**Hand-over note: trim and form machine for moulded strips**

The customer packages chips. Moulded lead-frame strips leave his moulding shop, and today they are trimmed, formed and packed on separate hand-fed machines. He wants one automatic machine that takes strips in magazines and delivers single packages with formed leads in trays. We expect to sell 40 a year.

**The work**
- Copper strip 300 x 75 x 0.25 mm, shear strength up to 400 MPa. Two rows of ten packages, 30 mm apart along the strip, rows 31.5 mm apart. Index holes of 1.8 mm every 30 mm.
- Package 18 x 22 x 3 mm, eight leads a side at 2.54 mm, held by a 4 mm tie bar at each end.
- Gull-wing feet 0.1 to 0.4 mm below the body. Tie-bar stubs no longer than 1 mm.
- Packages with bent leads must be kept apart from good ones.

**He supplies**
- Magazines 305 x 85 x 140 mm, twenty slots at 6 mm, the lowest 13 mm above the underside.
- JEDEC trays with 4 x 10 pockets.
- 380 V three-phase with neutral, 32 A; air at 0.5 MPa.

**Targets**
- 6,000 packages an hour, averaged over a shift.
- 15 minutes between operator visits at that rate.
- Floor space 4.0 x 2.0 m. It must pass a 2.1 m high doorway with loose fittings off.
- No more than 3.2 t.
- Clean room: no oil mist, trimming dust drawn off, packages charged to less than 100 V in the tray.
- Every door that opens must stop the machine.
- Any cutting tool out for regrinding within 15 minutes, without realigning the strip's path.
- Works cost up to €130,000. Two competitors sell near that level, so special parts must earn their place.

**Our side**
We are an ordinary special-machine builder, with machining, sheet metal, welding, toolmaking, assembly and controls. Foundries, forges, gear cutters, moulders, extruders, heat treaters, platers and board houses are within a day's drive, as are the usual catalogue suppliers.

# The design

**What the strip asks for**

Trimming is the heavy job. I take it that every punch cuts along its whole outline. The 36 teeth that clear the dam bars between the leads are 1.9 x 1.2 mm: 36 x 6.2 x 0.25 x 400 = 22 kN. The four punches that cut the leads to length are 23 x 1.2 mm: 4 x 48.4 x 0.25 x 400 = 19 kN. Together that is 42 kN. Parting needs only 4 x 2 x 4 x 0.25 x 400 = 3.2 kN. I rate the press at 49 kN.

One column of two packages per stroke needs 50 strokes a minute for 6,000 an hour. Tray changes and stops come on top, so the presses run up to 100.

**Three small presses, not one wide one**

One ram could carry all the tools. Three die sets of 150 mm would then stand side by side, with trimming 150 mm off centre: 42 kN x 0.15 m = 6.3 kN m, tilting the ram at every stroke. With a press for each stage, the two trimming cuts stand 30 mm either side of the middle, and their difference of 3 kN tilts the ram with only about 90 N m.

Forming and parting don't need 49 kN. I still use the same press three times, because 120 equal presses a year cost less to tool and stock than three designs.

A 1 m bay for each press, with loader and tray bay, would be about 4.6 m long. So two presses share the first bay, and the third shares its bay with the camera and the pick-up point.

**Keeping the force inside the press**

Bed, four columns and crown close the force, so the deck takes none of it. The alternative is a deck thick enough to serve as the bed. At 80 mm, like a press bed, under three presses (1.83 x 1.03 m) it weighs 1.2 t, where 25 mm decks weigh 0.37 t. Even without the separate press beds, the machine would reach about 3.3 t.

Each column takes 12.3 kN through an M16 screw: 12,250 / 157 = 78 MPa. Tightened to about 80 kN, as an M16 of class 8.8 can be, it keeps the joint shut at every stroke. Bed, ram and crown are C45 plate, milled and bored. The 45 mm columns are hardened, ground and chromed, and the ram runs on them in bronze bushes.

**Driving the ram**

An air cylinder at 0.5 MPa needs 42,000 / 0.5 = 84,000 mm², a bore of 327 mm, which is wider than the 320 mm press. Hydraulics bring oil into a clean room. I choose a servo crank with 15 mm of eccentricity, which gives a 30 mm stroke.

The trimming punches meet the strip 1.25 mm above bottom, where the crank's lever is 6.2 mm: 49 kN x 6.2 mm = 300 N m, against a peak of 520. A 2,000 rpm motor with a 10:1 reducer and a 2:1 belt gives exactly 100 strokes. The bearings are greased.

The belt puts the first two motors above their cranks. They reach past the 1,750 mm roof, which the doorway allows, so each gets a 72 mm hood.

**Cutting and bending thin copper**

Dies and strippers are D2 and punches M2, hardened and wire-eroded, with 0.02 mm of clearance a side. Slugs fall through the die into a bin, and the extractor draws its air the same way.

Package bodies hang 1.4 mm below the strip and formed feet 1.6 mm, so at the first two presses sprung lifters carry it 3 mm above the die. The feet then pass 1.4 mm clear. Beside the lifters the track's groove falls away over 65 mm, and the strip follows in a free bend: 3 x 120,000 x 0.25 x 3 / 65² = 64 MPa. The stiff packages leave only 12 of every 30 mm to bend, which raises this to about 160 MPa. Whether that springs back depends on the strip's yield point, which the customer must name.

Forming takes two hits, over an edge of 0.25 mm radius. The stripper clamps the lead shoulders first, with an estimated 500 N against 260 N of bending.

At parting, each tie bar lies on two cutting edges and loses a 1.6 mm slug. This leaves a 0.7 mm stub.

**One rod moves every strip**

Separate feeders between the presses would each need a drive, and would have to agree with each other. I use one 16 mm rod with nine fingers. It rocks its pins into the index holes, advances 30 mm, lifts and returns. The fingers stand at most nine pitches apart and a strip has ten holes, so at every advance a pin engages it. No finger enters a die. A pin's 0.5 mm tip finds a 1.8 mm hole that lies 0.65 mm off, and a pilot in each die set makes the final correction.

**Magazines in, trays out**

A paddle with 750 mm of stroke leaves room for eight 85 mm magazines before the elevator. The elevator needs 407 mm, from the lower shelf to the last slot, and has 450.

A head with ten cups picks five columns at once. Each cup has its own valve. One common valve would drop good packages with the bad; this way the head releases only the failed ones over a reject tray.

The tray table shuttles between the head and two stacks. Fifteen minutes fill 38 trays, 38 x 6.35 = 241 mm high. A tray guard that ends at 1,298 mm leaves room for about fourteen, or under 6 minutes, so mine reaches up to 1,500 mm, and the operator still opens one door. He lifts the trays over the sensor's post, fourteen at a time.

The tray lift raises the whole stack. With 40 packages of about 2.5 g a tray weighs 0.25 kg, so 38 trays weigh 9.5 kg. Table and slide add 1.3 kg: 10.8 x 9.81 = 106 N, and the lift is rated at 200 N.

**What 40 a year allows**

- **Frames:** welded steel tube, mostly 60 mm square, drilled in jigs. No patterns to pay for.
- **Doors, covers, bulkheads:** laser-cut or punched sheet, folded and powder-coated. The doors' corners are relieved for folding.
- **Axes:** 6061 plate, milled and anodised. Feed, elevator, gantry and shuttle share one saddle and one pair of end housings.
- **Track rails:** stainless 420, milled from flat bar.
- **Bought:** motors, reducers, ball screws, guides, bearings, cylinders, valves, camera, ionisers, extractor and controls.

A 300 mm electrical cabinet behind the machine would break the 2.0 m depth, so the electrics stand on plates under the decks, behind the rear doors.

**Order of assembly**

Weld and paint the frames, fit the electrics, then the decks, and bolt the two main frames together. Lower the bench-built presses through the open top. Align track and feed, and slide in the die sets from the front, where two dowels place each on its bed. Add gantry and tray handling, then bolt on the finished loader. Bulkheads, air units and extraction follow, then roofs, covers and front doors, then the wiring. The rear doors come last.

**Check against the brief**

The laser profile sensor called for below is not in the model yet.

- **6,000 an hour:** to be tested. Forty packages take four cycles of about 3.5 s (five strokes in 3 s, then a wait for the pick) and a tray change of 5.5 s, or 7,400 an hour before magazine changes and stops.
- **15 minutes between visits:** met for magazines and trays. Eight magazines last 32 minutes. The full stack's sensor stops at the 38th tray, after 38 x 40 = 1,520 packages or 15.2 minutes, and the 280 mm rods hold as many empty trays. Whether the bin takes the 75 emptied frames of that time is to be tested.
- **Floor space:** met, 3.48 x 1.77 m of 4.0 x 2.0 m.
- **Doorway:** met, 1.82 m of 2.1 m, over the hoods with the lamp off.
- **Mass:** estimated at 2.7 t; to be weighed.
- **Feet:** 0.23 mm below the body by the die's sizes; springback to be tested.
- **Stubs:** met, 0.7 mm where 1 mm is allowed.
- **Bent leads kept apart:** missed for leads bent up or down; the rest is to be tested. The camera looks from above, so it can't measure foot height; that needs samples, which don't sort every package. A laser profile sensor over the track must measure each foot after forming, and adds to the cost. Room for it must still be found, as the camera's ring light stands only 40 mm from the second press.
- **Magazines and trays:** met. The elevator reaches all twenty slots, and the tray bays are 0.7 to 0.8 mm over the JEDEC outline.
- **Supplies:** the electrical side is met: the busiest phase carries 11.1 + 7 + 1.6 = 19.7 A of the 32 A, behind a 25 A main breaker. The cylinders are sized for the full 0.5 MPa, which leaves nothing for losses in filter, regulator and hoses, so each one's load must be worked out against the pressure that is left, and a larger bore chosen where it falls short. Force and speed are then to be tested.
- **Clean room:** there is no oil circuit, and dust is drawn off at all three dies. Dust and the 100 V limit are to be tested.
- **Doors:** to be tested. All twenty have two-channel switches, and a safety relay cuts the drives. If the PLC alone dumped the air, a PLC fault could leave the cylinders live. So the safety relay cuts the dump valve's current itself, and the valve vents without it.
- **Tools out in 15 minutes:** the time is to be tested; refitting without realignment is met. Four M10 screws and two dowels free a set, and it slides out between the columns with the track in place. At the second press it passes the die lamp with 2 mm to spare. The screws alone would leave a set 0.5 mm of play each way, and its groove would have to be lined up with the track again. The 6 mm dowels sit in the bed and are pulled by an M4 thread. The shoe's hole is reamed to F7 and its slot wire-eroded to the same width, which leaves at most 6.022 - 6.004 = 0.018 mm.
- **Cost:** not costed; parts and hours, with the laser sensor and the ball cages, must be priced against the €130,000 before release. The repeated press, the shared axis parts, the tube frames and the catalogue units serve it.

The weakest spot is die alignment. The guide posts have 0.02 mm of play each way, which alone uses up the punch clearance, and the punches have another 0.01 mm in their holders. Matching each set on the bench centres it, but doesn't take out the play. So the plain guide bushes must give way to preloaded ball cages, which aren't in the model yet. Cutting, forming and the strip's free bend are worked out from sizes only, and need trial strips.

design.py (build123d, millimetres) builds the pieces and their assembly, and ends with product, the parts list, where each made piece names the folder of its shop programs. Part 1 of 10:

FILE: design.py
"""Automatic trim and form system: magazine loader, three servo crank presses on one track, tray unloader."""
import math
from collections import defaultdict, namedtuple
from contextlib import contextmanager
from dataclasses import dataclass, field, replace

from build123d import *


RIGHT, LEFT, BACK, FRONT, UP, DOWN = (Vector(v) for v in [(1, 0, 0), (-1, 0, 0), (0, 1, 0), (0, -1, 0), (0, 0, 1), (0, 0, -1)])
ORIGIN, HERE, CUT = (0, 0, 0), Location(), Mode.SUBTRACT


def pm(half, mid=0):
    """The two places that lie half to each side of mid."""
    return (mid - half, mid + half)


def grid(x, y, z):
    """Every point with one of the given x, y and z."""
    x, y, z = (v if isinstance(v, (tuple, list)) else [v] for v in (x, y, z))
    return [Vector(a, b, c) for a in x for b in y for c in z]


def row(count, pitch, mid=0):
    return [mid + (k - (count - 1) / 2) * pitch for k in range(count)]


def datum(origin, x=RIGHT, z=UP):
    return Plane(origin, x, z).location


def point(place, p=ORIGIN):
    return (place * Pos(Vector(p))).position


def heading(place, way):
    return point(place, way) - place.position


@dataclass(frozen=True)
class Screws:
    """Like screws. Their heads bear at points and look along out; grip is what they clamp, sink the counterbore's depth."""
    d: int
    length: int
    points: list
    out: Vector
    grip: float
    sink: float = 0
    head: str = "Cap"

    def at(self, *places):
        return replace(self, points=[point(q, p) for q in places for p in self.points], out=heading(places[0], self.out))

    def seen_from(self, *places):
        return self.at(*(q.inverse() for q in places))


# ---------------------------------------------------------------- sizes

Thread = namedtuple("Thread", "pitch clear head counterbore key nut_flats nut_high")
METRIC = {4: Thread(0.7, 4.5, 7, 8, 3, 7, 3.2), 5: Thread(0.8, 5.5, 8.5, 10, 4, 8, 4.7), 6: Thread(1, 6.6, 10, 11, 5, 10, 5.2),
          8: Thread(1.25, 9, 13, 15, 6, 13, 6.8), 10: Thread(1.5, 11, 16, 18, 8, 16, 8.4), 12: Thread(1.75, 13.5, 18, 20, 10, 18, 10.8),
          16: Thread(2, 17.5, 24, 26, 14, 24, 14.8)}
BUTTON_HEAD = {4: 7.6, 5: 9.5, 6: 10.5}
LIGHT_PRESS, FIRM_PRESS = 0.02, 0.04  # what a bore is under the bought part that is pressed into it
LEAD_IN, SMALL_LEAD_IN, SHAFT_FILLET = 1, 0.5, 1
RELIEF_W, RELIEF_DEPTH = 3, 1.2  # where a grinding wheel runs out at a shoulder

# The line
BAY_EDGES = (0, 995, 1830, 2788)  # press bay, parting bay, tray bay
SKIRT_Z, ROOF_Z = 80, 1750
DEPTH = 1200
DECK_Z, TRAY_DECK_Z = 920, 810
TRACK_Y, PASS_Z = 560, 1080  # middle and underside of the strip
PRESS_X = (240, 780, 1230)
LINE = Pos(0, TRACK_Y, PASS_Z)
PRESSES = [LINE * Pos(x, 0, 0) for x in PRESS_X]

# The strip: two rows of ten gull-wing packages
FEED_PITCH, COLUMNS, ROW_PITCH = 30, 10, 31.5
ROWS = pm(ROW_PITCH / 2)
STRIP_W, STRIP_T, INDEX_Y, INDEX_HOLE_D = 75, 0.25, 32.5, 1.8
PACKAGE_X, PACKAGE_Y, PACKAGE_T = 18, 22, 3
LEADS, LEAD_PITCH, LEAD_DROP = 8, 2.54, 1.6
GROOVE_W, DIE_GROOVE_W, GROOVE_H, MOUTH_W = 75.6, 76, 0.8, 72
CHANNEL_W, CHANNEL_Z = PACKAGE_Y + 0.3, -LEAD_DROP - 0.1  # in which the packages slide through the parting die
TIE_BAR_W, TIE_WINDOW = 4, (PACKAGE_Y / 2, 13.3)  # from the middle of a package

# Frames
TUBE, BEARER_TUBE, SMALL_TUBE, COLUMN_TUBE = (60, 60, 6), (60, 60, 8), (40, 40, 5), (120, 40, 6)  # width, height, and a wall that gives its screws a diameter of thread
HALF_TUBE, SMALL_HALF = TUBE[0] / 2, SMALL_TUBE[0] / 2
SKIN, PLATE, BACK_PLATE_T = 1.5, 2, 3  # doors and covers; roofs, floors and bulkheads; the plates of the electrics
DRAWN_COLLAR_H = 2  # round a thread in sheet
SET_BACK = 24  # of a frame behind the face of its doors
FRAME_Z = (100, ROOF_Z - PLATE)
SILL_Z, TOP_RAIL_Z, HEADER_Z = FRAME_Z[0] + HALF_TUBE, FRAME_Z[1] - HALF_TUBE, 1346
FLOOR_Z = FRAME_Z[0] + TUBE[0] + PLATE
FRAME_Y, BEARER_Y = pm(DEPTH / 2 - SET_BACK - HALF_TUBE, DEPTH / 2), pm(200, TRACK_Y)
INNER_Y = (FRAME_Y[0] + HALF_TUBE, FRAME_Y[1] - HALF_TUBE)


@dataclass(frozen=True)
class Bay:
    name: str
    edges: tuple
    posts: tuple
    deck: float
    deck_t: float
    feet: tuple

    @property
    def mid(self):
        return sum(self.posts) / 2

    @property
    def width(self):
        """Clear, between the posts."""
        return self.posts[1] - self.posts[0] - TUBE[0]

    @property
    def rail_z(self):
        return self.deck - self.deck_t - HALF_TUBE


PRESS_BAY = Bay("press", BAY_EDGES[0:2], (BAY_EDGES[0] + HALF_TUBE, BAY_EDGES[1] - HALF_TUBE), DECK_Z, 25, (215, 880))
PARTING_BAY = Bay("parting", BAY_EDGES[1:3], (BAY_EDGES[1] + HALF_TUBE, BAY_EDGES[2]), DECK_Z, 25, (1085,))
TRAY_BAY = Bay("tray", BAY_EDGES[2:4], (BAY_EDGES[2], BAY_EDGES[3] - HALF_TUBE), TRAY_DECK_Z, 20, (2685,))
BAYS = (PRESS_BAY, PARTING_BAY, TRAY_BAY)

# Loader cabinet
LOADER_X, LOADER_W, LOADER_FRONT, LOADER_TOP, LOADER_DOOR_W = -325, 638, -550, 1395, 550
LOADER_FOOT_X = -380
LOADER_SIDE_X = pm(LOADER_W / 2 - SMALL_HALF, LOADER_X)
LOADER_POST_X = pm(LOADER_W / 2 - SMALL_TUBE[0] - HALF_TUBE, LOADER_X)
LOADER_CROSS, LOADER_MOUTH = LOADER_W - 2 * SMALL_TUBE[0], LOADER_W - 2 * SMALL_TUBE[0] - 2 * TUBE[0]
LOADER_FRAME_Y = (LOADER_FRONT + SET_BACK + HALF_TUBE, DEPTH - SKIN - HALF_TUBE)
LOADER_SIDE_Y = (LOADER_FRONT + 50, DEPTH - SKIN)
LOADER_RAIL_Z = (FRAME_Z[0] + SMALL_HALF, LOADER_TOP - PLATE - SMALL_HALF)
LOADER_END_Z = (SILL_Z, LOADER_TOP - PLATE - HALF_TUBE)
MAGAZINE_X, ELEVATOR_X = -250, -350
SHELF_Z, SHELF_T, SHELF_RAIL_Y, PUSHER_RAIL_Z = (660, 900), 5, (LOADER_FRAME_Y[0] + HALF_TUBE + SMALL_HALF, 470), 1100
LOADER_GAP = -LOADER_X - LOADER_W / 2

FOOT_PAD_H, FOOT_CUP_H, FOOT_THREAD = 26, 26, 20
FOOT_CUP_D, FOOT_CUP_BELT, FOOT_COLLAR_D, FOOT_HOLE_D = (76, 86), (8, 20), 58, FOOT_THREAD + 4
FOOT_SPIGOT, FOOT_RELIEF = (20, 14), (16.5, 4)  # diameter and length
FOOT_PLATE_Z, FOOT_NUT_H = FRAME_Z[0] - 12, 10
FOOT_THREAD_Z = FOOT_PLATE_Z - FOOT_NUT_H - 3
WALL, THROUGH_POST = TUBE[2], TUBE[0] - TUBE[2]  # a screw in a post bears on one wall, and is reached through the other
BAY_BOLTS = Screws(10, 25, grid(BAY_EDGES[1] - WALL, FRAME_Y, (300, 1200)), LEFT, 2 * WALL, THROUGH_POST)
LOADER_BOLTS = Screws(10, 30, grid(WALL, FRAME_Y, (360, 1140)), RIGHT, WALL + LOADER_GAP + SMALL_TUBE[2], THROUGH_POST)
SOCKET_HOLE_D = 24
BULKHEAD_Y, BULKHEAD_FLANGE, BULKHEAD_THREAD = 900, 30, 5


def deck_screws(bay):
    return Screws(8, 20, grid(pm(bay.width / 2 - 110, bay.mid), BEARER_Y, bay.deck - bay.deck_t + 10), UP, 10, bay.deck_t - 10)


def roof_screws(bay):
    return Screws(5, 10, grid(pm(bay.width / 2 - 90, bay.mid), FRAME_Y, ROOF_Z), UP, PLATE, head="Button")


def bulkhead_screws(bay, z):
    return Screws(BULKHEAD_THREAD, 10, grid(pm(bay.width / 2 - 340, bay.mid) if z == ROOF_Z else pm(bay.width / 2 - 40, bay.mid), BULKHEAD_Y + 18, z), UP, PLATE, head="Button")


# Doors: folded pans on concealed lift-off pins
DOOR_T, DOOR_GAP, HINGE_GAP, WINDOW_R, PANE_T, PANE_LAP = 19, 4, 3, 25, 4, 12
PIVOT, HINGE_IN, HINGE_PIN_D, BRACKET_W, BRACKET_T, LUG_T = 10, 90, 6, 12, 12, 8
DOOR_SWING, DOOR_SWING_AT_LOADER = 107.5, 90.5
PULL_W, PULL_H, PULL_IN = 48, 102, 44
BAND_Z, BAND_MARGIN, BAND_T = 560, 7, 1
GUARD_TOP, LOADER_SEAM_Z, LOADER_BAND_Z = 1500, 492, 277


@dataclass(frozen=True)
class Door:
    """x and z are its edges. Its piece is drawn about the middle of its face, with the hinge toward -x."""
    name: str
    x: tuple
    z: tuple
    hinge: int  # -1 at its left edge, 1 at its right
    catch_z: float = 0
    pull_z: float = 0
    window: tuple = ()  # width, height, x and z of the middle
    y: float = 0
    swing: float = DOOR_SWING

    @property
    def w(self):
        return self.x[1] - self.x[0]

    @property
    def h(self):
        return self.z[1] - self.z[0]

    @property
    def out(self):
        return BACK if self.y == DEPTH else FRONT

    @property
    def place(self):
        return datum((sum(self.x) / 2, self.y, sum(self.z) / 2), LEFT * self.hinge, (LEFT * self.hinge).cross(-self.out))

    def local(self, x, z):
        return point(self.place.inverse(), (x, self.y, z))

    def upright(self, p):
        """A place at the door's point p, with z up and y into the machine."""
        return datum(point(self.place, p), UP.cross(self.out))

    @property
    def hinges(self):
        return [self.upright((PIVOT - self.w / 2, PIVOT, z)) for z in pm(self.h / 2 - HINGE_IN)]

    @property
    def catch(self):
        return self.upright((self.w / 2 - 95, SET_BACK, self.local(0, self.catch_z).Z))

    @property
    def pull(self):
        return Vector(self.w / 2 - PULL_IN, 0, self.local(0, self.pull_z).Z)


def door_pair(name, bay, z, catch_z, pull_z=0, window=(), y=0):
    """Left and right door of a bay; window is width, height, distance from the seam, and z."""
    seam, doors = sum(bay.edges) / 2, []
    for side, hinge, edge in zip(("left", "right"), (-1, 1), bay.edges):
        x = tuple(sorted((edge - hinge * HINGE_GAP, seam + hinge * DOOR_GAP / 2)))
        opening = window and (*window[:2], seam + hinge * window[2], window[3])
        swing = DOOR_SWING_AT_LOADER if edge == 0 and y == 0 else DOOR_SWING
        doors.append(Door(f"{bay.name} {name} door {side}", x, z, hinge, catch_z, pull_z, opening, y, swing))
    return doors


LOWER_PULL_Z, PRESS_WINDOW_Z = (SKIRT_Z + DECK_Z) / 2, (DECK_Z + HEADER_Z) / 2
PRESS_LOWER = door_pair("lower", PRESS_BAY, (SKIRT_Z, DECK_Z), SILL_Z, LOWER_PULL_Z)
PARTING_LOWER = door_pair("lower", PARTING_BAY, (SKIRT_Z, DECK_Z), SILL_Z, LOWER_PULL_Z)
TRAY_LOWER = door_pair("lower", TRAY_BAY, (SKIRT_Z, TRAY_DECK_Z), SILL_Z, LOWER_PULL_Z)
PRESS_UPPER = door_pair("upper", PRESS_BAY, (DECK_Z + DOOR_GAP, HEADER_Z - DOOR_GAP), HEADER_Z - 30, PRESS_WINDOW_Z, (250, 220, BAY_EDGES[1] / 4, PRESS_WINDOW_Z))
PARTING_UPPER = door_pair("upper", PARTING_BAY, (DECK_Z + DOOR_GAP, ROOF_Z), TOP_RAIL_Z, 1325, (232, 268, 218, 1156))
TRAY_UPPER = door_pair("upper", TRAY_BAY, (GUARD_TOP + DOOR_GAP, ROOF_Z), TOP_RAIL_Z)  # like the guard, pulled by the lower edge once the door below is open
REAR_DOORS = [door_pair("rear", bay, (SKIRT_Z, ROOF_Z), TOP_RAIL_Z, (SKIRT_Z + ROOF_Z) / 2, y=DEPTH) for bay in BAYS]
LOADER_DOOR = Door("loader door", pm(LOADER_DOOR_W / 2, LOADER_X), (LOADER_SEAM_Z + 2, LOADER_TOP), -1, LOADER_END_Z[1], 935, (260, 222, LOADER_X, 1038), LOADER_FRONT)
TRAY_GUARD = Door("tray guard", (BAY_EDGES[2] + HINGE_GAP, BAY_EDGES[3] - HINGE_GAP), (TRAY_DECK_Z + DOOR_GAP, GUARD_TOP), -1)
DOORS = [LOADER_DOOR, *PRESS_LOWER, *PARTING_LOWER, *TRAY_LOWER, *PRESS_UPPER, *PARTING_UPPER, TRAY_GUARD, *TRAY_UPPER, *sum(REAR_DOORS, [])]
GUARD_WINDOW = (TRAY_GUARD.w - 44, TRAY_GUARD.h - 22)
GUARD_CATCH, STRIKER_T = datum((2745, SET_BACK, 890), UP, LEFT), 2
CATCH_D, CATCH_REACH, GUARD_CATCH_REACH = 12, SET_BACK - SKIN, SET_BACK - SKIN - PANE_T - STRIKER_T
CATCH_PITCH, CATCH_L = 1, TUBE[0] + 6
CATCH_WALLS = [Screws(CATCH_D, 12, [Vector()], FRONT, 0), Screws(CATCH_D, 12, [BACK * TUBE[0]], BACK, 0)]

# Fixed panels
HEADER = Door("header", (HINGE_GAP, BAY_EDGES[1] - HINGE_GAP), (HEADER_Z + DOOR_GAP, ROOF_Z), -1)
KICK_PANEL = Door("kick panel", LOADER_DOOR.x, (SKIRT_Z, LOADER_SEAM_Z - 2), -1, y=LOADER_FRONT)
COVER_TOP, LEFT_COVER_T, RIGHT_COVER_T, RIB_W, RIB_WALL = 1728, 60 + SKIN, 40 + SKIN, 20, 2
LEFT_COVER_Z, RIGHT_COVER_Z = (LOADER_TOP + 4, COVER_TOP), (SKIRT_Z, COVER_TOP)
LEFT_COVER = datum((-LEFT_COVER_T, DEPTH / 2, sum(LEFT_COVER_Z) / 2), FRONT)
RIGHT_COVER = datum((BAY_EDGES[3] + RIGHT_COVER_T, DEPTH / 2, sum(RIGHT_COVER_Z) / 2), BACK)
COVER_W, COVER_GAP, COVER_RIBS = DEPTH - 8, 3, [Pos(y - DEPTH / 2, 0, 0) for y in FRAME_Y]
EDGE_TUBE_W, EDGE_TUBE_H = 25, 38  # the right cover's front edge, which stiffens it
COVER_EDGE = RIGHT_COVER * Pos((EDGE_TUBE_W - COVER_W) / 2, SKIN + EDGE_TUBE_H / 2, 0)
LOADER_CHAMFER = (LOADER_W - LOADER_DOOR_W) / 2 + SKIN - 5
HEADER_SCREWS = Screws(6, 16, grid(PRESS_BAY.posts, SET_BACK + WALL, (1410, 1650)), BACK, WALL, THROUGH_POST)
KICK_PANEL_SCREWS = Screws(6, 16, grid(LOADER_POST_X, LOADER_FRONT + SET_BACK + WALL, (190, 440)), BACK, WALL, THROUGH_POST)
LEFT_COVER_SCREWS = Screws(6, 70, grid(-LEFT_COVER_T, FRAME_Y, (1450, 1670)), LEFT, LEFT_COVER_T)
RIGHT_COVER_SCREWS = Screws(6, 50, grid(BAY_EDGES[3] + RIGHT_COVER_T, FRAME_Y, row(3, 700, sum(RIGHT_COVER_Z) / 2)), RIGHT, RIGHT_COVER_T, head="Button")
LOADER_SKIN_X, LOADER_SKIN_HOLE_D = pm(LOADER_W / 2 + SKIN, LOADER_X), 6  # coarse, as the screws stand far apart
LOADER_LEFT_SCREWS = Screws(5, 10, grid(LOADER_SKIN_X[0], (-440, 340, 1120), LOADER_RAIL_Z) + grid(LOADER_SKIN_X[0], FRAME_Y, 750), LEFT, SKIN, head="Button")
LOADER_RIGHT_SCREWS = Screws(5, 10, grid(LOADER_SKIN_X[1], (-440, -60), LOADER_RAIL_Z), RIGHT, SKIN, head="Button")
LOADER_BACK_SCREWS = Screws(5, 10, grid(pm(240, LOADER_X), DEPTH, LOADER_END_Z), BACK, SKIN, head="Button")
LOADER_TOP_SCREWS = Screws(5, 10, grid(LOADER_SIDE_X, row(3, 750, 335), LOADER_TOP), UP, PLATE, head="Button")

# On the roof
HOOD_W, HOOD_H, HOOD_Y, HATCH_Y = 300, 72, (285, 1125), (297, 740)
ROOF_FAN, ROOF_FAN_W, ROOF_FAN_H = Pos(1410, 545, ROOF_Z), 290, 52
ROOF_FAN_SCREWS = Screws(5, 10, grid(pm(115), pm(115), -PLATE), DOWN, PLATE, head="Button")
LAMP, LAMP_D, LAMP_BODY_Z, LAMP_TIER = Pos(767, 150, ROOF_Z), 60, (122, 176), 58
LAMP_SCREWS = Screws(4, 8, grid(0, pm(15), -PLATE), DOWN, PLATE, head="Button")

# Controls: x and z on the front
TOUCH_PANEL, TOUCH_PANEL_SIZE, TOUCH_SCREEN_SIZE = (494, 1535), (278, 216), (218, 128)
TOUCH_STUDS, TOUCH_CUTOUT = grid(pm(132), 0, pm(101)), (250, 190)
GLASS_ROOM = 1.5  # round a screen in its bezel
HEADER_BUTTONS = [(x, z, colour) for x, colours in zip(pm(161, TOUCH_PANEL[0]), (("amber", "red", "green", "red", "red"), ["green"] * 5))
                  for z, colour in zip(row(5, 51, TOUCH_PANEL[1] + 2), colours)]
DOOR_BUTTONS = [(x, z, colour) for z, colours in ((1613, ("black", "black", "green", "green")), (1561, ("green", "green", "amber", "green")))
                for x, colour in zip(row(4, 50, 1610), colours)]
KEY_SWITCHES, STOP_BUTTONS = [(247, 1625), (1474, 1587)], [(722, 1640), (1739, 1587)]
BUTTON_CUTOUT, BUTTON_L, OUTLET_D = (22.4, 16.2), 32, 16
SWITCH_HOLE, SWITCH_L = 22, 45  # IEC 60947-5-1
MONITOR, MONITOR_W, MONITOR_Z = Pos(-340, 1000, LOADER_TOP), 540, (75, 407)
DESK_MAT, DESK_MAT_T = Pos(-212, -250, LOADER_TOP), 3

# Ionising air gun on the lower right door of the press bay: x and z
GUN_HOOK, GUN_Y, GUN_L, PEG_D, PEG_WAIST = (628, 880), -28, 190, (16, 12), 14
HOSE_OUTLET, HOSE_D, COIL_R, COIL_Y, COIL_PITCH = (857, 620), 8, 23, -36, 20
COIL_PATH = [(618, 565), (628, 440), (642, 290), (715, 207), (782, 290), (795, 430), (786, 520)]
DOOR_PLUG = (860, 688)

# Press and die set, about the middle of the strip on the pass line
PRESS_NEWTONS = 49000
PLATEN_X, PLATEN_Y, PLATEN_R = 320, 410, 12
COLUMN_D, SPIGOT_D, SPIGOT_L = 45, 35, 25
COLUMN_FIT, SPIGOT_FIT = COLUMN_D - 0.05, SPIGOT_D - 0.02
COLUMN_X, COLUMN_Y = pm(115), pm(155)
BED_Z, RAM_Z, CROWN_Z = (DECK_Z - PASS_Z, -80), (105, 155), (280, 340)
RAM_BUSH_D = 58
RAM_BUSH_SEAT = RAM_BUSH_D + 0.07  # H7/s6
RAM_BUSH_BORE = COLUMN_D + 0.08  # before it is pressed in, which closes it to a running fit
ECCENTRIC, ROD_LENGTH, ROD_T = 15, 230, 36
WRIST_Z, WRIST_D, WRIST_FLAT = 215, 35, 16
CLEVIS_L, CLEVIS_W, CLEVIS_LUG, CLEVIS_TOP = 118, 90, 76, 255
CRANK_Z = WRIST_Z + ROD_LENGTH - ECCENTRIC
CRANK = Pos(0, 0, CRANK_Z)
MAIN_BEARING, BIG_END, SMALL_END = (50, 110, 27), (95, 115, 36), (35, 45, 30)  # bore, outside, width
HOUSING_Y, MOTOR_PLATE_Y, PULLEY_Y = (35, 75), (75, 95), (104, 154)
HOUSINGS = [HERE, Rot(0, 0, 180)]
JOURNAL_D, COLLAR_D, ECCENTRIC_D, ECCENTRIC_W = MAIN_BEARING[0] + 0.01, 60, BIG_END[0] - 0.04, ROD_T + 2
BELT_CENTRES, BELT_W, CRANK_PULLEY_D, MOTOR_PULLEY_D = 229, 36, 141, 69.7
CRANK_TEETH, MOTOR_TEETH, TOOTH_GAP = 56, 28, (5.2, 3.4)  # of 8 mm pitch; a gap's width and depth
BELT_TAKE_UP = 4  # each way, in the motor plate's slots
GEARMOTOR, REDUCER_PILOT = Pos(0, 0, BELT_CENTRES), 110  # of a size 115 reducer
MOTOR_SWING = (0, 0, 90)  # the first two motors stand in the roof hoods; the third lies beside its crown
Seat = namedtuple("Seat", "d key_w key_h")  # DIN 6885
CRANK_SEAT, MOTOR_SEAT, KEY_Y, KEYWAY_DEPTH, KEY_CHAMFER = Seat(42, 12, 8), Seat(32, 10, 8), (109, 149), 5, 0.6
SCRAP_X, SCRAP_Y = 96, 62
BED_WINDOW, CROWN_WINDOW = (SCRAP_X + 2, SCRAP_Y + 2), (100, ROD_T + 14)
SHOE_X, SHOE_Y, INSERT_X, INSERT_Y, HOLDER_Y, FLOATER_Y = 150, 200, 130, 70, 76, 120
LIFT = 3  # of the strip over the die, and of the stripper against its springs
LOWER_SHOE_Z, LIFTER_Z, STRIPPER_Z, HOLDER_Z = (BED_Z[1], -35), (-15, 5), (29, 43), (48, 68)
UPPER_SHOE_Z = (HOLDER_Z[1], RAM_Z[0])
POST_X, POST_Y, POST_D, POST_BUSH_D = pm(55), pm(77), 16, 26
SPRING_X, SPRING_Y, SHOULDER_D, SHOULDER_L = pm(45), pm(49), 8, 30
SHOULDER_HOLE_D = 8.3  # the screws only retain: a lifter is centred by its die, a stripper by its blades
Coil = namedtuple("Coil", "wire outer turns free")
STRIPPER_COIL, LIFTER_COIL = Coil(2.5, 16, 4, 27), Coil(1.2, 12, 5, 24)
STATIONS = pm(FEED_PITCH)
BLADE_X, BLADE_W, BLADE_HEAD = (9.3, 14.3), 23, 5  # from the middle of a package
DAM_CUT, LEAD_CUT, TOOTH_W = (9.3, 10.5), (13.1, 14.3), 1.9
TIE_LAND = 0.55  # of the parting die, between a package's channel and the opening under its tie bar
TIE_CUT, TIE_CUT_W = (CHANNEL_W / 2 + TIE_LAND, TIE_WINDOW[1]), 2 * TIE_BAR_W
ANVIL_X, FORM_GAP = 10.3, STRIP_T + 0.05
ANVIL_R = STRIP_T  # over which the leads are bent
FOOT_POCKETS = grid(row(4, FEED_PITCH), ROWS, 0)  # of the form die
FORM_BLADE = (ANVIL_X + FORM_GAP, 14.1)
BLADE_NECK_Z = (STRIPPER_Z[1] + LIFT + 1, HOLDER_Z[0] + 3)  # where a punch widens from its blade, which the stripper steadies, to its shank
DIE_GAP, PUNCH_ENTRY, STRIPPER_PLAY, PACKAGE_ROOM = 0.02, 1, 0.06, 2
SHANK_PLAY = 0.01  # a side, of a punch in its holder
SHANK_TOLERANCE, SLOT_TOLERANCE, POST_TOLERANCE = 0.01, 0.015, 0.025
ROOT_R, CHANNEL_ROOT_R, SLUG_ROOM_R = 0.5, 0.2, 1  # in the corners of what is hardened
SLUG_ROOM_Z, SHOULDER_HEAD_ROOM = (-10, -8), 14  # under the land of the trim and of the parting die; round a shoulder screw's head
PILOT, PILOT_D, PILOT_HEAD_D, PILOT_L = Vector(STATIONS[0], INDEX_Y, HOLDER_Z[1]), 1.78, 4, 47  # the top of its head
PILOT_SEAT_D, PILOT_WAY_D = 1.8, 1.9  # in the holder; in stripper and die
DUST_SLOT_W = 2
Flare = namedtuple("Flare", "length drop rise")  # of the floor and the roof of a strip's groove, toward its end
DIE_FLARE, LIFTER_FLARE = Flare(3, 0.5, 0.5), Flare(15, LIFT + 1.5, 1)

BED_SCREWS = Screws(12, 70, grid(pm(60), pm(170), BED_Z[0] + 50), UP, 50, 30)
COLUMN_FOOT_SCREWS = Screws(16, 70, grid(COLUMN_X, COLUMN_Y, BED_Z[0] + 20), DOWN, 35, 20)
COLUMN_HEAD_SCREWS = Screws(16, 70, grid(COLUMN_X, COLUMN_Y, CROWN_Z[1]), UP, 35)
CLEVIS_SCREWS = Screws(10, 40, grid(pm(48), pm(30), RAM_Z[1] + 20), UP, 20)
WRIST_SCREW = Screws(6, 20, grid(0, -32, WRIST_Z + WRIST_FLAT + 20), UP, 0, 4, "Set")
HOUSING_SCREWS = Screws(16, 70, grid(pm(96), sum(HOUSING_Y) / 2, CROWN_Z[1] - CRANK_Z + 40), UP, 40)
MOTOR_PLATE_SCREWS = Screws(10, 40, grid(pm(62), MOTOR_PLATE_Y[1], pm(62)), BACK, 20)
GEARMOTOR_SCREWS = Screws(8, 35, grid(pm(46), MOTOR_PLATE_Y[1], pm(46)), BACK, 20)
PULLEY_SCREW = Screws(10, 25, grid(0, PULLEY_Y[1] + 5, 0), BACK, 6)
LOWER_SHOE_SCREWS = Screws(10, 40, grid(0, pm(80), LOWER_SHOE_Z[0] + 25), UP, 25, 20)
UPPER_SHOE_SCREWS = Screws(10, 40, grid(0, pm(80), RAM_Z[0] + 25), UP, 25, 25)
DIE_SCREWS = Screws(6, 35, grid(pm(54), 0, LOWER_SHOE_Z[1] + 23), UP, 23, 12)  # from above: the hard block has no thread
HOLDER_SCREWS = Screws(6, 35, grid(pm(56), pm(20), UPPER_SHOE_Z[0] + 25), UP, 25, 12)
DOWEL_X, DOWEL_D, DOWEL_L, DOWEL_SLOT_L = pm(55), 6, 30, 7
DIE_DOWELS, HOLDER_DOWELS = [Vector(x, y) for x, y in zip(DOWEL_X, pm(20))], grid(DOWEL_X, 0, 0)
SHOE_DOWELS, SHOE_DOWEL_L, SHOE_DOWEL_Z, SHOE_SEAT_H = [Vector(x, y) for x, y in zip(pm(30), pm(80))], 40, BED_Z[1] - 15, 15  # they place a die set on its bed
EYE_BOLTS = Screws(16, 27, grid(0, pm(150), CROWN_Z[1]), UP, 0)  # fitted only to lift the press
RAM_BUSH_L, RAM_BUSH_FLANGE, ROD_EYES = 60, (68, 8), (70, 144)
GREASE_WAY_D, GREASE_GROOVE = 5, pm(2, (RAM_Z[0] - RAM_Z[1]) / 2)
RAM_NIPPLES = Screws(6, 5, grid(COLUMN_X, -PLATEN_Y / 2, sum(RAM_Z) / 2), FRONT, 0)
ROD_NIPPLE = Screws(6, 5, grid(0, 0, ROD_LENGTH + ROD_EYES[1] / 2), UP, 0)

# Lamp at the form press's inlet, in the press's coordinates
DIE_LAMP, DIE_LAMP_D, DIE_LAMP_X, DIE_LAMP_H = Pos(-108, -242, 66), 18, (-72, 31), 40  # on the back of its stem
STEM_W, STEM_T, STEM_TIE_Z = 20, 3, (110, 220)
DIE_LAMP_SCREWS = Screws(4, 8, grid(0, -STEM_T, (19, 33)), FRONT, STEM_T, head="Button")
STEM_SCREWS = Screws(5, 12, grid(DIE_LAMP.position.X, (-195, -180), CROWN_Z[1] + STEM_T), UP, STEM_T, head="Button")

# Ball-screw axes: x runs from the motor housing along the rail, z up from the base's underside
BASE_W, BASE_T, MOTOR_HOUSING_L, TAIL_L = 80, 15, 75, 20
RAIL_H, RAIL_PITCH, RAIL_END = 17.5, 60, 20  # size 20 profile rail
SADDLE_L, SADDLE_Z, SCREW_Z = 90, (45, 91), 68
NUT_D, NUT_FLANGE_T = 28, 10
SCREW_BEARING = (12, 28, 8)
SERVO_PILOT, SERVO_HOLES = 50, pm(24.75)  # 60 mm flange, holes on 70
COUPLING_X = (-62, -28)
BUFFER_L, BUFFER_STUD = 20, Screws(5, 8, [Vector(0, 26, 51)], RIGHT, 0)
END_ROOM = SADDLE_L / 2 + BUFFER_L  # from a housing to the saddle's middle at the end of its travel
FEED_OVERRUN = 5  # from each end of the feed's stroke to its buffer
SHORT_RAIL, MIDDLE_RAIL, LONG_RAIL = round(FEED_PITCH + 2 * (END_ROOM + FEED_OVERRUN)), 580, 880
BLOCK_SCREWS = Screws(6, 35, grid(pm(20), pm(26.5), SADDLE_Z[0] + 26), UP, 26, 20)
NUT_SCREWS = Screws(5, 20, grid(-SADDLE_L / 2 - NUT_FLANGE_T, pm(13.5), pm(13.5, SCREW_Z)), LEFT, NUT_FLANGE_T)
LOAD_SCREWS = Screws(6, 16, grid(pm(36), pm(28), SADDLE_Z[1] + 5), UP, 5, 7)
LOAD_T = LOAD_SCREWS.grip + LOAD_SCREWS.sink  # what a saddle carries is this thick
MOTOR_HOUSING_SCREWS = Screws(6, 20, grid((-60, -15), pm(22), BASE_T - 8), DOWN, 8, 32)
TAIL_SCREWS = Screws(6, 20, grid(TAIL_L / 2, pm(22), BASE_T - 8), DOWN, 8, 32)
SERVO_SCREWS = Screws(5, 16, grid(-MOTOR_HOUSING_L - 7, SERVO_HOLES, [SCREW_Z + v for v in SERVO_HOLES]), LEFT, 7)


def rail_screws(length):
    return Screws(5, 20, grid(list(range(RAIL_END, length, RAIL_PITCH)), 0, BASE_T + 9), UP, 9, RAIL_H - 9)


def base_screws(length):
    return Screws(6, 16, grid((-35, length - 20), pm(BASE_W / 2 + 8), 8), UP, 8, BASE_T - 8)


# Guided cylinders, bore 16: they extend along x from the body's front, and lie on z = 0
CYLINDER_W, CYLINDER_T, CYLINDER_DEAD, CYLINDER_NOSE, CYLINDER_PLATE_T = 64, 33, 33, 13, 8
CYLINDER_RODS, CYLINDER_HOLES = pm(23), pm(12)
SHORT_STROKE, PICK_STROKE, LONG_STROKE = 10, 75, 100
TOOL_SCREWS = Screws(5, 12, grid(4, CYLINDER_HOLES, 0), RIGHT, 4, 12)  # about the middle of the plate's face


def cylinder_screws(stroke):
    along = [-12] if stroke == SHORT_STROKE else [-12, 12 - CYLINDER_DEAD - stroke]
    return Screws(5, 35, grid(along, CYLINDER_HOLES, 27), UP, 27, CYLINDER_T - 27)


# Track and feed, about the pass line
TRACK_RAIL_Z, TRACK_RAIL_W, STAND_T = (-20, 5), 20, 16
# Beside a lifter the groove's floor falls away, so that the strip follows the lifter's 3 mm in a free S-bend.
# That takes 3 E t h / L^2 = 64 MPa, a sixth of what the copper springs back from.
RAIL_FLARE, RAIL_DIP = Flare(6, 1, 1), Flare(65, LIFT + 1, 1)
CHANNEL_FLARE = (12, 0.8)  # length and rise of the lead-in to a package's channel
SLIDE_DROP, SLIDE_GAP = 0.6, 0.4  # of a cut package, as it steps from the parting die onto the slide
SLIDE_FLOOR, SLIDE_TOP = -LEAD_DROP - SLIDE_DROP, -SLIDE_DROP - 0.4  # the ends of the tie bars pass over the banks
BED_STAND_X, DECK_STAND_X = pm(148), (30, 1550)
STAND_X = sorted([*DECK_STAND_X, *(x + dx for x in PRESS_X for dx in BED_STAND_X)])
DIE_ROOM = SHOE_X / 2 + 2
INFEED, FIRST_LINK = (-90, PRESS_X[0] - DIE_ROOM), (PRESS_X[0] + DIE_ROOM, PRESS_X[1] - DIE_ROOM)
SECOND_LINK, OUTFEED = (PRESS_X[1] + DIE_ROOM, PRESS_X[2] - DIE_ROOM), (PRESS_X[2] + DIE_ROOM, 1604)
FEED_ROD_Y, FEED_ROD_D, FEED_ROD_X, FEED_BUSH_D = 114, 16, (-75, 1605), 22
FINGER_X = [k * FEED_PITCH for k in (-2, 4, 11, 19, 22, 29, 37, 44, 53)]
FINGER_Z, FEED_PIN_D, FEED_PIN_L, FEED_PIN_Z, FEED_ROCK = (7, 16), 1.5, 16, -1.5, 10
STRIP_ON_TRACK = LINE * Pos(16.5 * FEED_PITCH, 0, 0)
FEED_AXIS, FEED_HOME = Pos(385, 830, DECK_Z), END_ROOM + FEED_OVERRUN
FEED_SADDLE = FEED_AXIS * Pos(FEED_HOME, 0, 0)
ROCKER, ROCK_PILOT = LINE * Pos(436, FEED_ROD_Y, 0), 38  # face of the rock motor
PINS_UP = Rot(-FEED_ROCK, 0, 0)  # the rod waits with its pins out of the strip
ROCK_BRACKET_T, ROCK_BRACKET_FOOT = 14, DECK_Z + SADDLE_Z[1] + LOAD_T - PASS_Z
TRACK_SCREWS = Screws(5, 20, grid(STAND_X, pm(47), TRACK_RAIL_Z[0] + 11), UP, 11, 14)
SLIDE_SCREWS = Screws(5, 20, grid(STAND_X[-2:], ROWS[0], TRACK_RAIL_Z[0] + 11), UP, 11, 9)
FINGER_SCREW = Screws(4, 20, grid(0, FEED_ROD_Y, FINGER_Z[1]), UP, FINGER_Z[1] - FEED_ROD_D / 2)
ROCK_MOTOR_SCREWS = Screws(5, 20, grid(-ROCK_BRACKET_T, pm(23.5), pm(23.5)), LEFT, ROCK_BRACKET_T)
ROCK_BRACKET_SCREWS = Screws(6, 25, grid(-ROCK_BRACKET_T / 2, pm(12), ROCK_BRACKET_FOOT - LOAD_T), DOWN, LOAD_T)
ROCK_COLLAR_SCREW = Screws(6, 10, grid(68, 0, FEED_ROD_D / 2 - 1 + 10), UP, 0, head="Set")  # on a flat of the rod
CAMERA = Pos(1030, TRACK_Y, 1315)  # the camera's mounting face
CAMERA_FOOT, CAMERA_POST_Y = DECK_Z - CAMERA.position.Z, 265
CAMERA_TIE = datum((STAND_T / 2, 220, 22), BACK)
CAMERA_SCREWS = Screws(4, 20, grid(STAND_T, 0, pm(12)), RIGHT, STAND_T)
CAMERA_STAND_SCREWS = Screws(6, 35, grid(STAND_T / 2, pm(48, CAMERA_POST_Y), CAMERA_FOOT + 25), UP, 25)
SENSOR_STUD, INDEX_SENSOR, STAND_TIE_Z = Screws(5, 6, [Vector()], UP, 0), Pos(0, INDEX_Y - 1, TRACK_RAIL_Z[0]), -40
INDEX_SIDES = (-1, 1, -1)  # the stand of each press whose sensor must see an index hole before the stroke
SKELETON_HOLE_X, SKELETON_HOLE_W = (1615, 1790), 110
SKELETON_GUIDE = Pos(SKELETON_HOLE_X[1], TRACK_Y, DECK_Z)
SKELETON_GUIDE_SCREWS = Screws(5, 10, grid(22, pm(35), 1.5), UP, 1.5, head="Button")


def stand_screws(foot):
    return Screws(6, 35, grid(0, pm(76), foot + 25), UP, 25)


# Beside the track in the parting bay: the first post carries the camera's shade, the other two the ionising bar
DECK_POST_W, DECK_POST_DEPTH, DECK_POST_H, DECK_POST_HOLES = 20, 40, 297, (195, 275)
DECK_POSTS = [Pos(x, y, DECK_Z) for x, y in ((1072, 235), (1552, 450), (1780, 450))]
DECK_POST_SCREWS = Screws(8, 40, grid(0, pm(10), -PARTING_BAY.deck_t), DOWN, PARTING_BAY.deck_t)
SHADE_REACH, SHADE_Z = 345, (175, 400)
SHADE_SCREWS = Screws(5, 10, grid(0, -DECK_POST_DEPTH / 2 - PLATE, DECK_POST_HOLES), FRONT, PLATE, head="Button")
ION_BAR, ION_BAR_L, ION_BAR_DEPTH, ION_BAR_H = DECK_POSTS[1] * Pos(73, -DECK_POST_DEPTH / 2, DECK_POST_HOLES[1]), 350, 30, 44  # middle of its back
ION_BAR_SCREWS = Screws(5, 35, grid([post.position.X - ION_BAR.position.X for post in DECK_POSTS[1:]], -27, 0), FRONT, 27, ION_BAR_DEPTH - 27)
FENCE, FENCE_L, FENCE_H, FENCE_FOOT = Pos(1677, 498, DECK_Z), 225, 165, 26
FENCE_SCREWS = Screws(5, 10, grid(pm(75), -15, SKIN), UP, SKIN, head="Button")

# Height gate over the upper magazine shelf, about the middle of its back
GATE, GATE_W, GATE_EAR, GATE_EAR_H = Pos(LOADER_X, FRAME_Y[0] - 18, 1150), 432, 540, 50
GATE_LOBE_W, GATE_LOBE_H, GATE_CLEAR = 50, 14, 6
GATE_POST_W, GATE_POST_FLANGE, GATE_POST_T, GATE_POST_H = 46, 36, 5, 380
GATE_POSTS = [GATE * Rot(0, turn, 0) * Pos(-LOADER_CROSS / 2, 0, 0) for turn in (0, 180)]
GATE_POST_SCREWS = Screws(5, 12, grid(GATE_POST_T, 21, pm(150)), RIGHT, GATE_POST_T, head="Button")
GATE_SCREWS = Screws(5, 10, grid(28, -PLATE, pm(12)), FRONT, PLATE, head="Button")

# Magazine handling
MAGAZINE_L, MAGAZINE_W, MAGAZINE_H = 305, 85, 140
SLOT_Z = [13 + 6 * k for k in range(20)]
PLATFORM_Z, PLATFORM_T, PAD_T = PASS_Z - SLOT_Z[-1], 15, 10
PLATFORM_LIP, PLATFORM_BEVELS, BACK_LEDGE_X, BACK_LEDGE_T = 4, (5, 3), (105, 130), 6
SHELF_PLAY, PLATFORM_PLAY, LOWER_SHELF_PLAY = 1, 2, 3  # at each end of a magazine: every guide is wider than the one before
CLAMP_TRAVEL = SHORT_STROKE - 2
BACK_STOP_Y = TRACK_Y + MAGAZINE_W / 2
ELEVATOR_AXIS = datum((ELEVATOR_X, BACK_STOP_Y + LOAD_T + SADDLE_Z[1], 570), UP, FRONT)
ELEVATOR_HOME = PLATFORM_Z - ELEVATOR_AXIS.position.Z
ELEVATOR_SADDLE = ELEVATOR_AXIS * Pos(ELEVATOR_HOME, 0, 0)
PLATFORM = Pos(MAGAZINE_X, TRACK_Y, PLATFORM_Z)
CLAMP = datum((ELEVATOR_X, BACK_STOP_Y, PLATFORM_Z + MAGAZINE_H + PAD_T + CYLINDER_NOSE + CLAMP_TRAVEL), DOWN, FRONT)
PUSHER = datum((-412, SHELF_RAIL_Y[1], PUSHER_RAIL_Z), LEFT, DOWN)
PUSHER_PLATE = PUSHER * Pos(CYLINDER_NOSE + LONG_STROKE, 0, CYLINDER_T / 2)
PUSHER_BLADE = Pos(PUSHER_PLATE.position.X, TRACK_Y, PASS_Z - 1)
EJECTOR = datum((MAGAZINE_X, BACK_STOP_Y + 3 + PAD_T + CYLINDER_NOSE, SHELF_Z[0] + 25), FRONT, UP)
SHELF_Y, SHELF_LEG = (-464, 514), 50
RODLESS_STROKE, RODLESS_L, RODLESS_H = 750, 950, 40
RODLESS = Pos(MAGAZINE_X, sum(SHELF_RAIL_Y) / 2, SHELF_Z[1] - SHELF_T - SMALL_TUBE[0])  # middle of its mounting face
PADDLE = RODLESS * Pos(0, -RODLESS_STROKE / 2, 6)
PADDLE_REACH = TRACK_Y - MAGAZINE_W / 2 - RODLESS_STROKE - PADDLE.position.Y
MAGAZINE_SENSOR = datum((-150, SHELF_RAIL_Y[1] + SMALL_HALF, PUSHER_RAIL_Z + SMALL_HALF), RIGHT, BACK)
PLATFORM_SCREWS = Screws(6, 20, grid(row(3, 28, ELEVATOR_X - MAGAZINE_X), MAGAZINE_W / 2 + 5, -PLATFORM_T / 2), BACK, 5, 7)
BLADE_SCREWS = Screws(4, 8, grid(-8, pm(14), 2), UP, 2, head="Button")
RODLESS_SCREWS = Screws(5, 35, grid(pm(11), pm((SHELF_RAIL_Y[1] - SHELF_RAIL_Y[0]) / 2), -27), DOWN, 27, RODLESS_H - 27)
PADDLE_SCREWS = Screws(5, 12, grid(pm(11), (-35, 15), 3), UP, 3)


def shelf_screws(z):
    return Screws(5, 12, grid(pm(MAGAZINE_L / 2 - 22, MAGAZINE_X), SHELF_RAIL_Y, z), UP, SHELF_T, head="Flat")


# Gantry and pick head
PACKAGE_LAG = LEAD_CUT[1] - PACKAGE_X / 2  # of a cut package behind its place in the strip
TRAY_X, PICK_X, BEAM_Z = 2125, 51 * FEED_PITCH - PACKAGE_LAG, 1185
HEAD_PAD_T = 8
BEAM_BACK = -25  # the beam is the axis's base, 40 thick
GANTRY_AXIS = datum((2330, TRACK_Y + CYLINDER_T / 2 + HEAD_PAD_T + LOAD_T + SADDLE_Z[1], BEAM_Z), LEFT, FRONT)
GANTRY_HOME = GANTRY_AXIS.position.X - TRAY_X
GANTRY_SADDLE = GANTRY_AXIS * Pos(GANTRY_HOME, 0, 0)
CUP_L, CUP_SQUEEZE, MANIFOLD_T, CUPS_IN_ROW = 20, 0.8, 16, 5
CUP_Z = PASS_Z + (STRIP_T + PACKAGE_T) / 2 - SLIDE_DROP - CUP_SQUEEZE + PICK_STROKE
PICKER = datum((TRAY_X, TRACK_Y + CYLINDER_T / 2, CUP_Z + CUP_L + MANIFOLD_T + CYLINDER_NOSE), DOWN, FRONT)
CUP_SEATS = grid(MANIFOLD_T, row(CUPS_IN_ROW, FEED_PITCH), ROWS)
MANIFOLD_L, MANIFOLD_W, CUP_WAY_D = CUPS_IN_ROW * FEED_PITCH, 44, 3
CUP_WAYS = [grid(x, row(CUPS_IN_ROW, FEED_PITCH), MANIFOLD_W / 2) for x in (3.8, 9.2)]  # their mouths, for the rear row and the front row
CUP_VALVES, CUP_VALVE_BASE, CUP_VALVE_W, CUP_VALVE_H = Pos(MANIFOLD_T / 2, 0, MANIFOLD_W / 2), 12, 10, 26
CUP_VALVE_SCREWS = Screws(4, 20, grid(3, pm(1.5 * FEED_PITCH), CUP_VALVE_BASE), UP, CUP_VALVE_BASE)
REJECT, REJECT_L, REJECT_W, REJECT_DEPTH, REJECT_LIP = Pos(1875, TRACK_Y, 1050), 156, 80, 30, 14  # under the head's way
REJECT_SHELF_L, REJECT_SHELF_T, REJECT_FOOT = 190, 3, DECK_Z - REJECT.position.Z
REJECT_SHELF_SCREWS = Screws(5, 12, grid(pm(25, -55), 82, REJECT_FOOT + REJECT_SHELF_T), UP, REJECT_SHELF_T, head="Button")
LEG_T = 25
LEGS = [Pos(x, GANTRY_AXIS.position.Y - BEAM_BACK, BEAM_Z) for x in (1480, 2367)]
BEAM_SCREWS = Screws(8, 40, grid(0, LEG_T, pm(28)), BACK, LEG_T)
VACUUM_PANEL, VACUUM_PANEL_W, VACUUM_PANEL_H = Pos(2595, 650, TRAY_DECK_Z), 180, 470
PANEL_UNIT_Z = (310, 388)
PANEL_UNIT_SCREWS = Screws(4, 20, grid(pm(52), -12, 0), FRONT, 12, 28)


def foot_screws(foot, half):
    return Screws(8, 40, grid(pm(half + 17), LEG_T / 2, foot + 25), UP, 25)


# Trays: JEDEC outline
TRAY_L, TRAY_TABS, TRAY_W, TRAY_T, TRAY_STEP, TRAY_TAB_Z = 315, 322.6, 135.9, 7.62, 6.35, (2.54, 5.08)
TRAY_NEST, TRAY_POCKET, TRAY_POCKET_Z = (311.2, 132.1), (27, 24.5), 5.3
BAY_L, BAY_W = TRAY_TABS + 0.8, TRAY_W + 0.7  # JEDEC tray bay
TRAY_Z = PASS_Z + SLIDE_FLOOR - TRAY_POCKET_Z
TRAY_Y = TRACK_Y - ROW_PITCH
STACKER, STACKER_L, STACKER_W, STACKER_T = Pos(TRAY_X, 285, 1125), 450, 390, 25  # middle of its top
STACK_Y, EMPTY_TRAYS = pm(95), 2  # filled trays are stacked in front, empty ones wait behind
STACK_POST, STACK_TIE_Z = 25, (-200, -70)
STACK_POST_X, STACK_POST_Y = pm(197), pm((STACKER_W - STACK_POST) / 2)
STACK_POST_Z = (TRAY_DECK_Z - STACKER.position.Z, -STACKER_T)
STACK_ENDS = [Pos(0, y, 0) * Rot(0, 0, turn) for y in STACK_Y for turn in (0, 180)]
STACK_SENSOR, STACK_SENSOR_TIE = (datum((x, 0, 0), LEFT) for x in (-85, -210))
SEPARATOR, LEDGE_Z = datum((201, 0, 0), LEFT, UP), 6
SHUTTLE_AXIS = datum((TRAY_X, 695, TRAY_DECK_Z), FRONT, UP)
SHUTTLE_HOME = SHUTTLE_AXIS.position.Y - TRAY_Y
SHUTTLE_SADDLE = SHUTTLE_AXIS * Pos(SHUTTLE_HOME, 0, 0)
TO_FULL_STACK = TRAY_Y - STACKER.position.Y - STACK_Y[0]
FULL_STACK_OPEN = {"tray finger 1": -SHORT_STROKE, "tray finger 2": -SHORT_STROKE}
TABLE_T, TRAY_LIFT = 10, 70
TABLE_RIM, TABLE_RIM_H, SIDE_RIM_L, END_RIM_L, TRAY_LEAD_IN = 4, 6, 250, 24, 2
TABLE_Z = TRAY_Z - TABLE_T - TRAY_DECK_Z  # its underside, over the deck
TABLE_SCREWS = Screws(5, 12, grid(pm(18), pm(14), TABLE_Z + 4), UP, 4, TABLE_T - 4)
STACKER_SCREWS = Screws(8, 35, grid(STACK_POST_X, STACK_POST_Y, -9), UP, STACKER_T - 9, 9)
STACK_POST_SCREWS = Screws(8, 35, grid(STACK_POST_X, STACK_POST_Y, STACK_POST_Z[0] - TRAY_BAY.deck_t), DOWN, TRAY_BAY.deck_t)
TRAY_GUIDE_SCREWS = Screws(5, 20, grid(152, pm(76), -11), DOWN, 11, STACKER_T - 11)
STACK_ROD_D, STACK_ROD_H, STACK_ROD_FOOT, STACK_ROD_NECK, STACK_ROD_TIP = 25, 280, 12, (30, 55), (17, 12)  # the table's rims rise beside the feet
STACK_RODS = [q for y in STACK_Y for q in grid(pm(112), pm(81, y), 0)]
HANDLES, HANDLE_D, HANDLE_SPAN, HANDLE_H = grid(pm(193), 0, 0), 14, 300, 93
STACK_ROD_SCREWS = Screws(5, 20, [q + DOWN * 11 for q in STACK_RODS], DOWN, 11, STACKER_T - 11)
HANDLE_SCREWS = replace(STACK_ROD_SCREWS, points=grid(0, pm(HANDLE_SPAN / 2), -STACK_ROD_SCREWS.grip))
STACKER_FRONT = Pos(0, -STACKER_W / 2 - PLATE, 0)  # the face of the table guard, on which the front rails and the gauge post lie
TABLE_GUARD_L, TABLE_GUARD_H, GUARD_TONGUE_X, GUARD_TONGUE_H = 470, 50, (137, 177), 84
FRONT_RAIL_L, FRONT_RAIL_T, GAUGE_POST_W, GAUGE_POST_TOP = 227, 12, 20, 230  # the sensor over it sees the 38th tray
FRONT_RAILS = [STACKER_FRONT * Pos(x, 0, 0) for x in pm((FRONT_RAIL_L + GAUGE_POST_W) / 2 + 0.2)]

GAUGE_POST_SCREW = Screws(5, 20, grid(0, -FRONT_RAIL_T / 2, -STACKER_T / 2), FRONT, FRONT_RAIL_T / 2 + PLATE, FRONT_RAIL_T / 2)
FRONT_RAIL_SCREWS = GAUGE_POST_SCREW.at(*(Pos(x, 0, 0) for x in pm(50)))
STACKER_FRONT_SCREWS = [FRONT_RAIL_SCREWS.at(*FRONT_RAILS), GAUGE_POST_SCREW.at(STACKER_FRONT)]
STACK_GAUGE, GAUGE_W, GAUGE_T, GAUGE_Z, GAUGE_RING, GAUGE_SLOT_Z = STACKER_FRONT * Pos(0, -FRONT_RAIL_T, GAUGE_POST_TOP - 70), 28, 5, (22, 102), (20, 44), (36, 70)
GAUGE_SCREWS = Screws(5, 16, grid(0, -GAUGE_T, (50, 62)), FRONT, GAUGE_T)
FULL_SENSOR = STACK_GAUGE * datum((0, 0, 82), RIGHT, BACK)
FULL_SENSOR_TIES = STACKER_FRONT * datum((0, 0, 19), UP, BACK), Pos(215, -182, 0)
APRON_X, APRON_TOP, POCKET_W, POCKET_Z = (1862, 2726), 1040, 200, (955, 1075)
APRON = Pos(TRAY_X, STACKER.position.Y - STACKER_W / 2, 0)
APRON_SCREWS = Screws(5, 10, grid(STACK_POST_X, -SKIN, (880, 1020)), FRONT, SKIN, head="Button")

# Deck cover right of the stacker, with the ejector's regulator and filter
DECK_COVER_X, DECK_COVER_Y, DECK_COVER_Z = (2375, APRON_X[1]), (122, 558), 1055
DECK_COVER_LEG_X, DECK_COVER_RIM, DECK_COVER_FOOT = 2520, 30, 27  # left of its legs the deck's cables pass
DECK_COVER_SCREWS = Screws(5, 10, grid((2545, 2700), (DECK_COVER_Y[0] - 16, DECK_COVER_Y[1] + 16), TRAY_DECK_Z + PLATE), UP, PLATE, head="Button")
DECK_COVER_TIE = datum((2425, 520, DECK_COVER_Z), BACK)
REGULATOR, REGULATOR_W, REGULATOR_DEPTH, REGULATOR_H = Pos(2454, 310, 1191), 64, 50, 68  # middle of its back
REGULATOR_KNOB_D, REGULATOR_KNOB_Z, REGULATOR_BRACKET_X, REGULATOR_BRACKET_T = 42, (50, 93), (-64, 36), 3
REGULATOR_LOCK, REGULATOR_LOCK_Z = 20, (50, 58)  # the square on the bonnet that locks the knob
REGULATOR_SCREWS = Screws(5, 12, grid(pm(22), REGULATOR_BRACKET_T, 0), BACK, REGULATOR_BRACKET_T, head="Button")
AIR_GAUGE, AIR_GAUGE_D, AIR_GAUGE_STUD = datum((-REGULATOR_W / 2, -REGULATOR_DEPTH / 2, 0), UP, LEFT), 32, (10, 1, 8)  # its thread, pitch and length
AIR_FILTER, AIR_FILTER_L, AIR_FILTER_D, AIR_FILTER_Z, AIR_FILTER_CAP = Pos(2520, 180, DECK_COVER_Z), 130, 40, 42, 16
AIR_FILTER_SCREWS = Screws(5, 10, grid(pm((AIR_FILTER_L - AIR_FILTER_CAP) / 2), 0, -PLATE), DOWN, PLATE, head="Button")
HOSE_POST, HOSE_POST_W, HOSE_POST_H = Pos(2680, 450, DECK_COVER_Z), 20, 145
HOSE_POST_TIE = datum((HOSE_POST_W / 2, 0, HOSE_POST_H - 20), BACK, RIGHT)
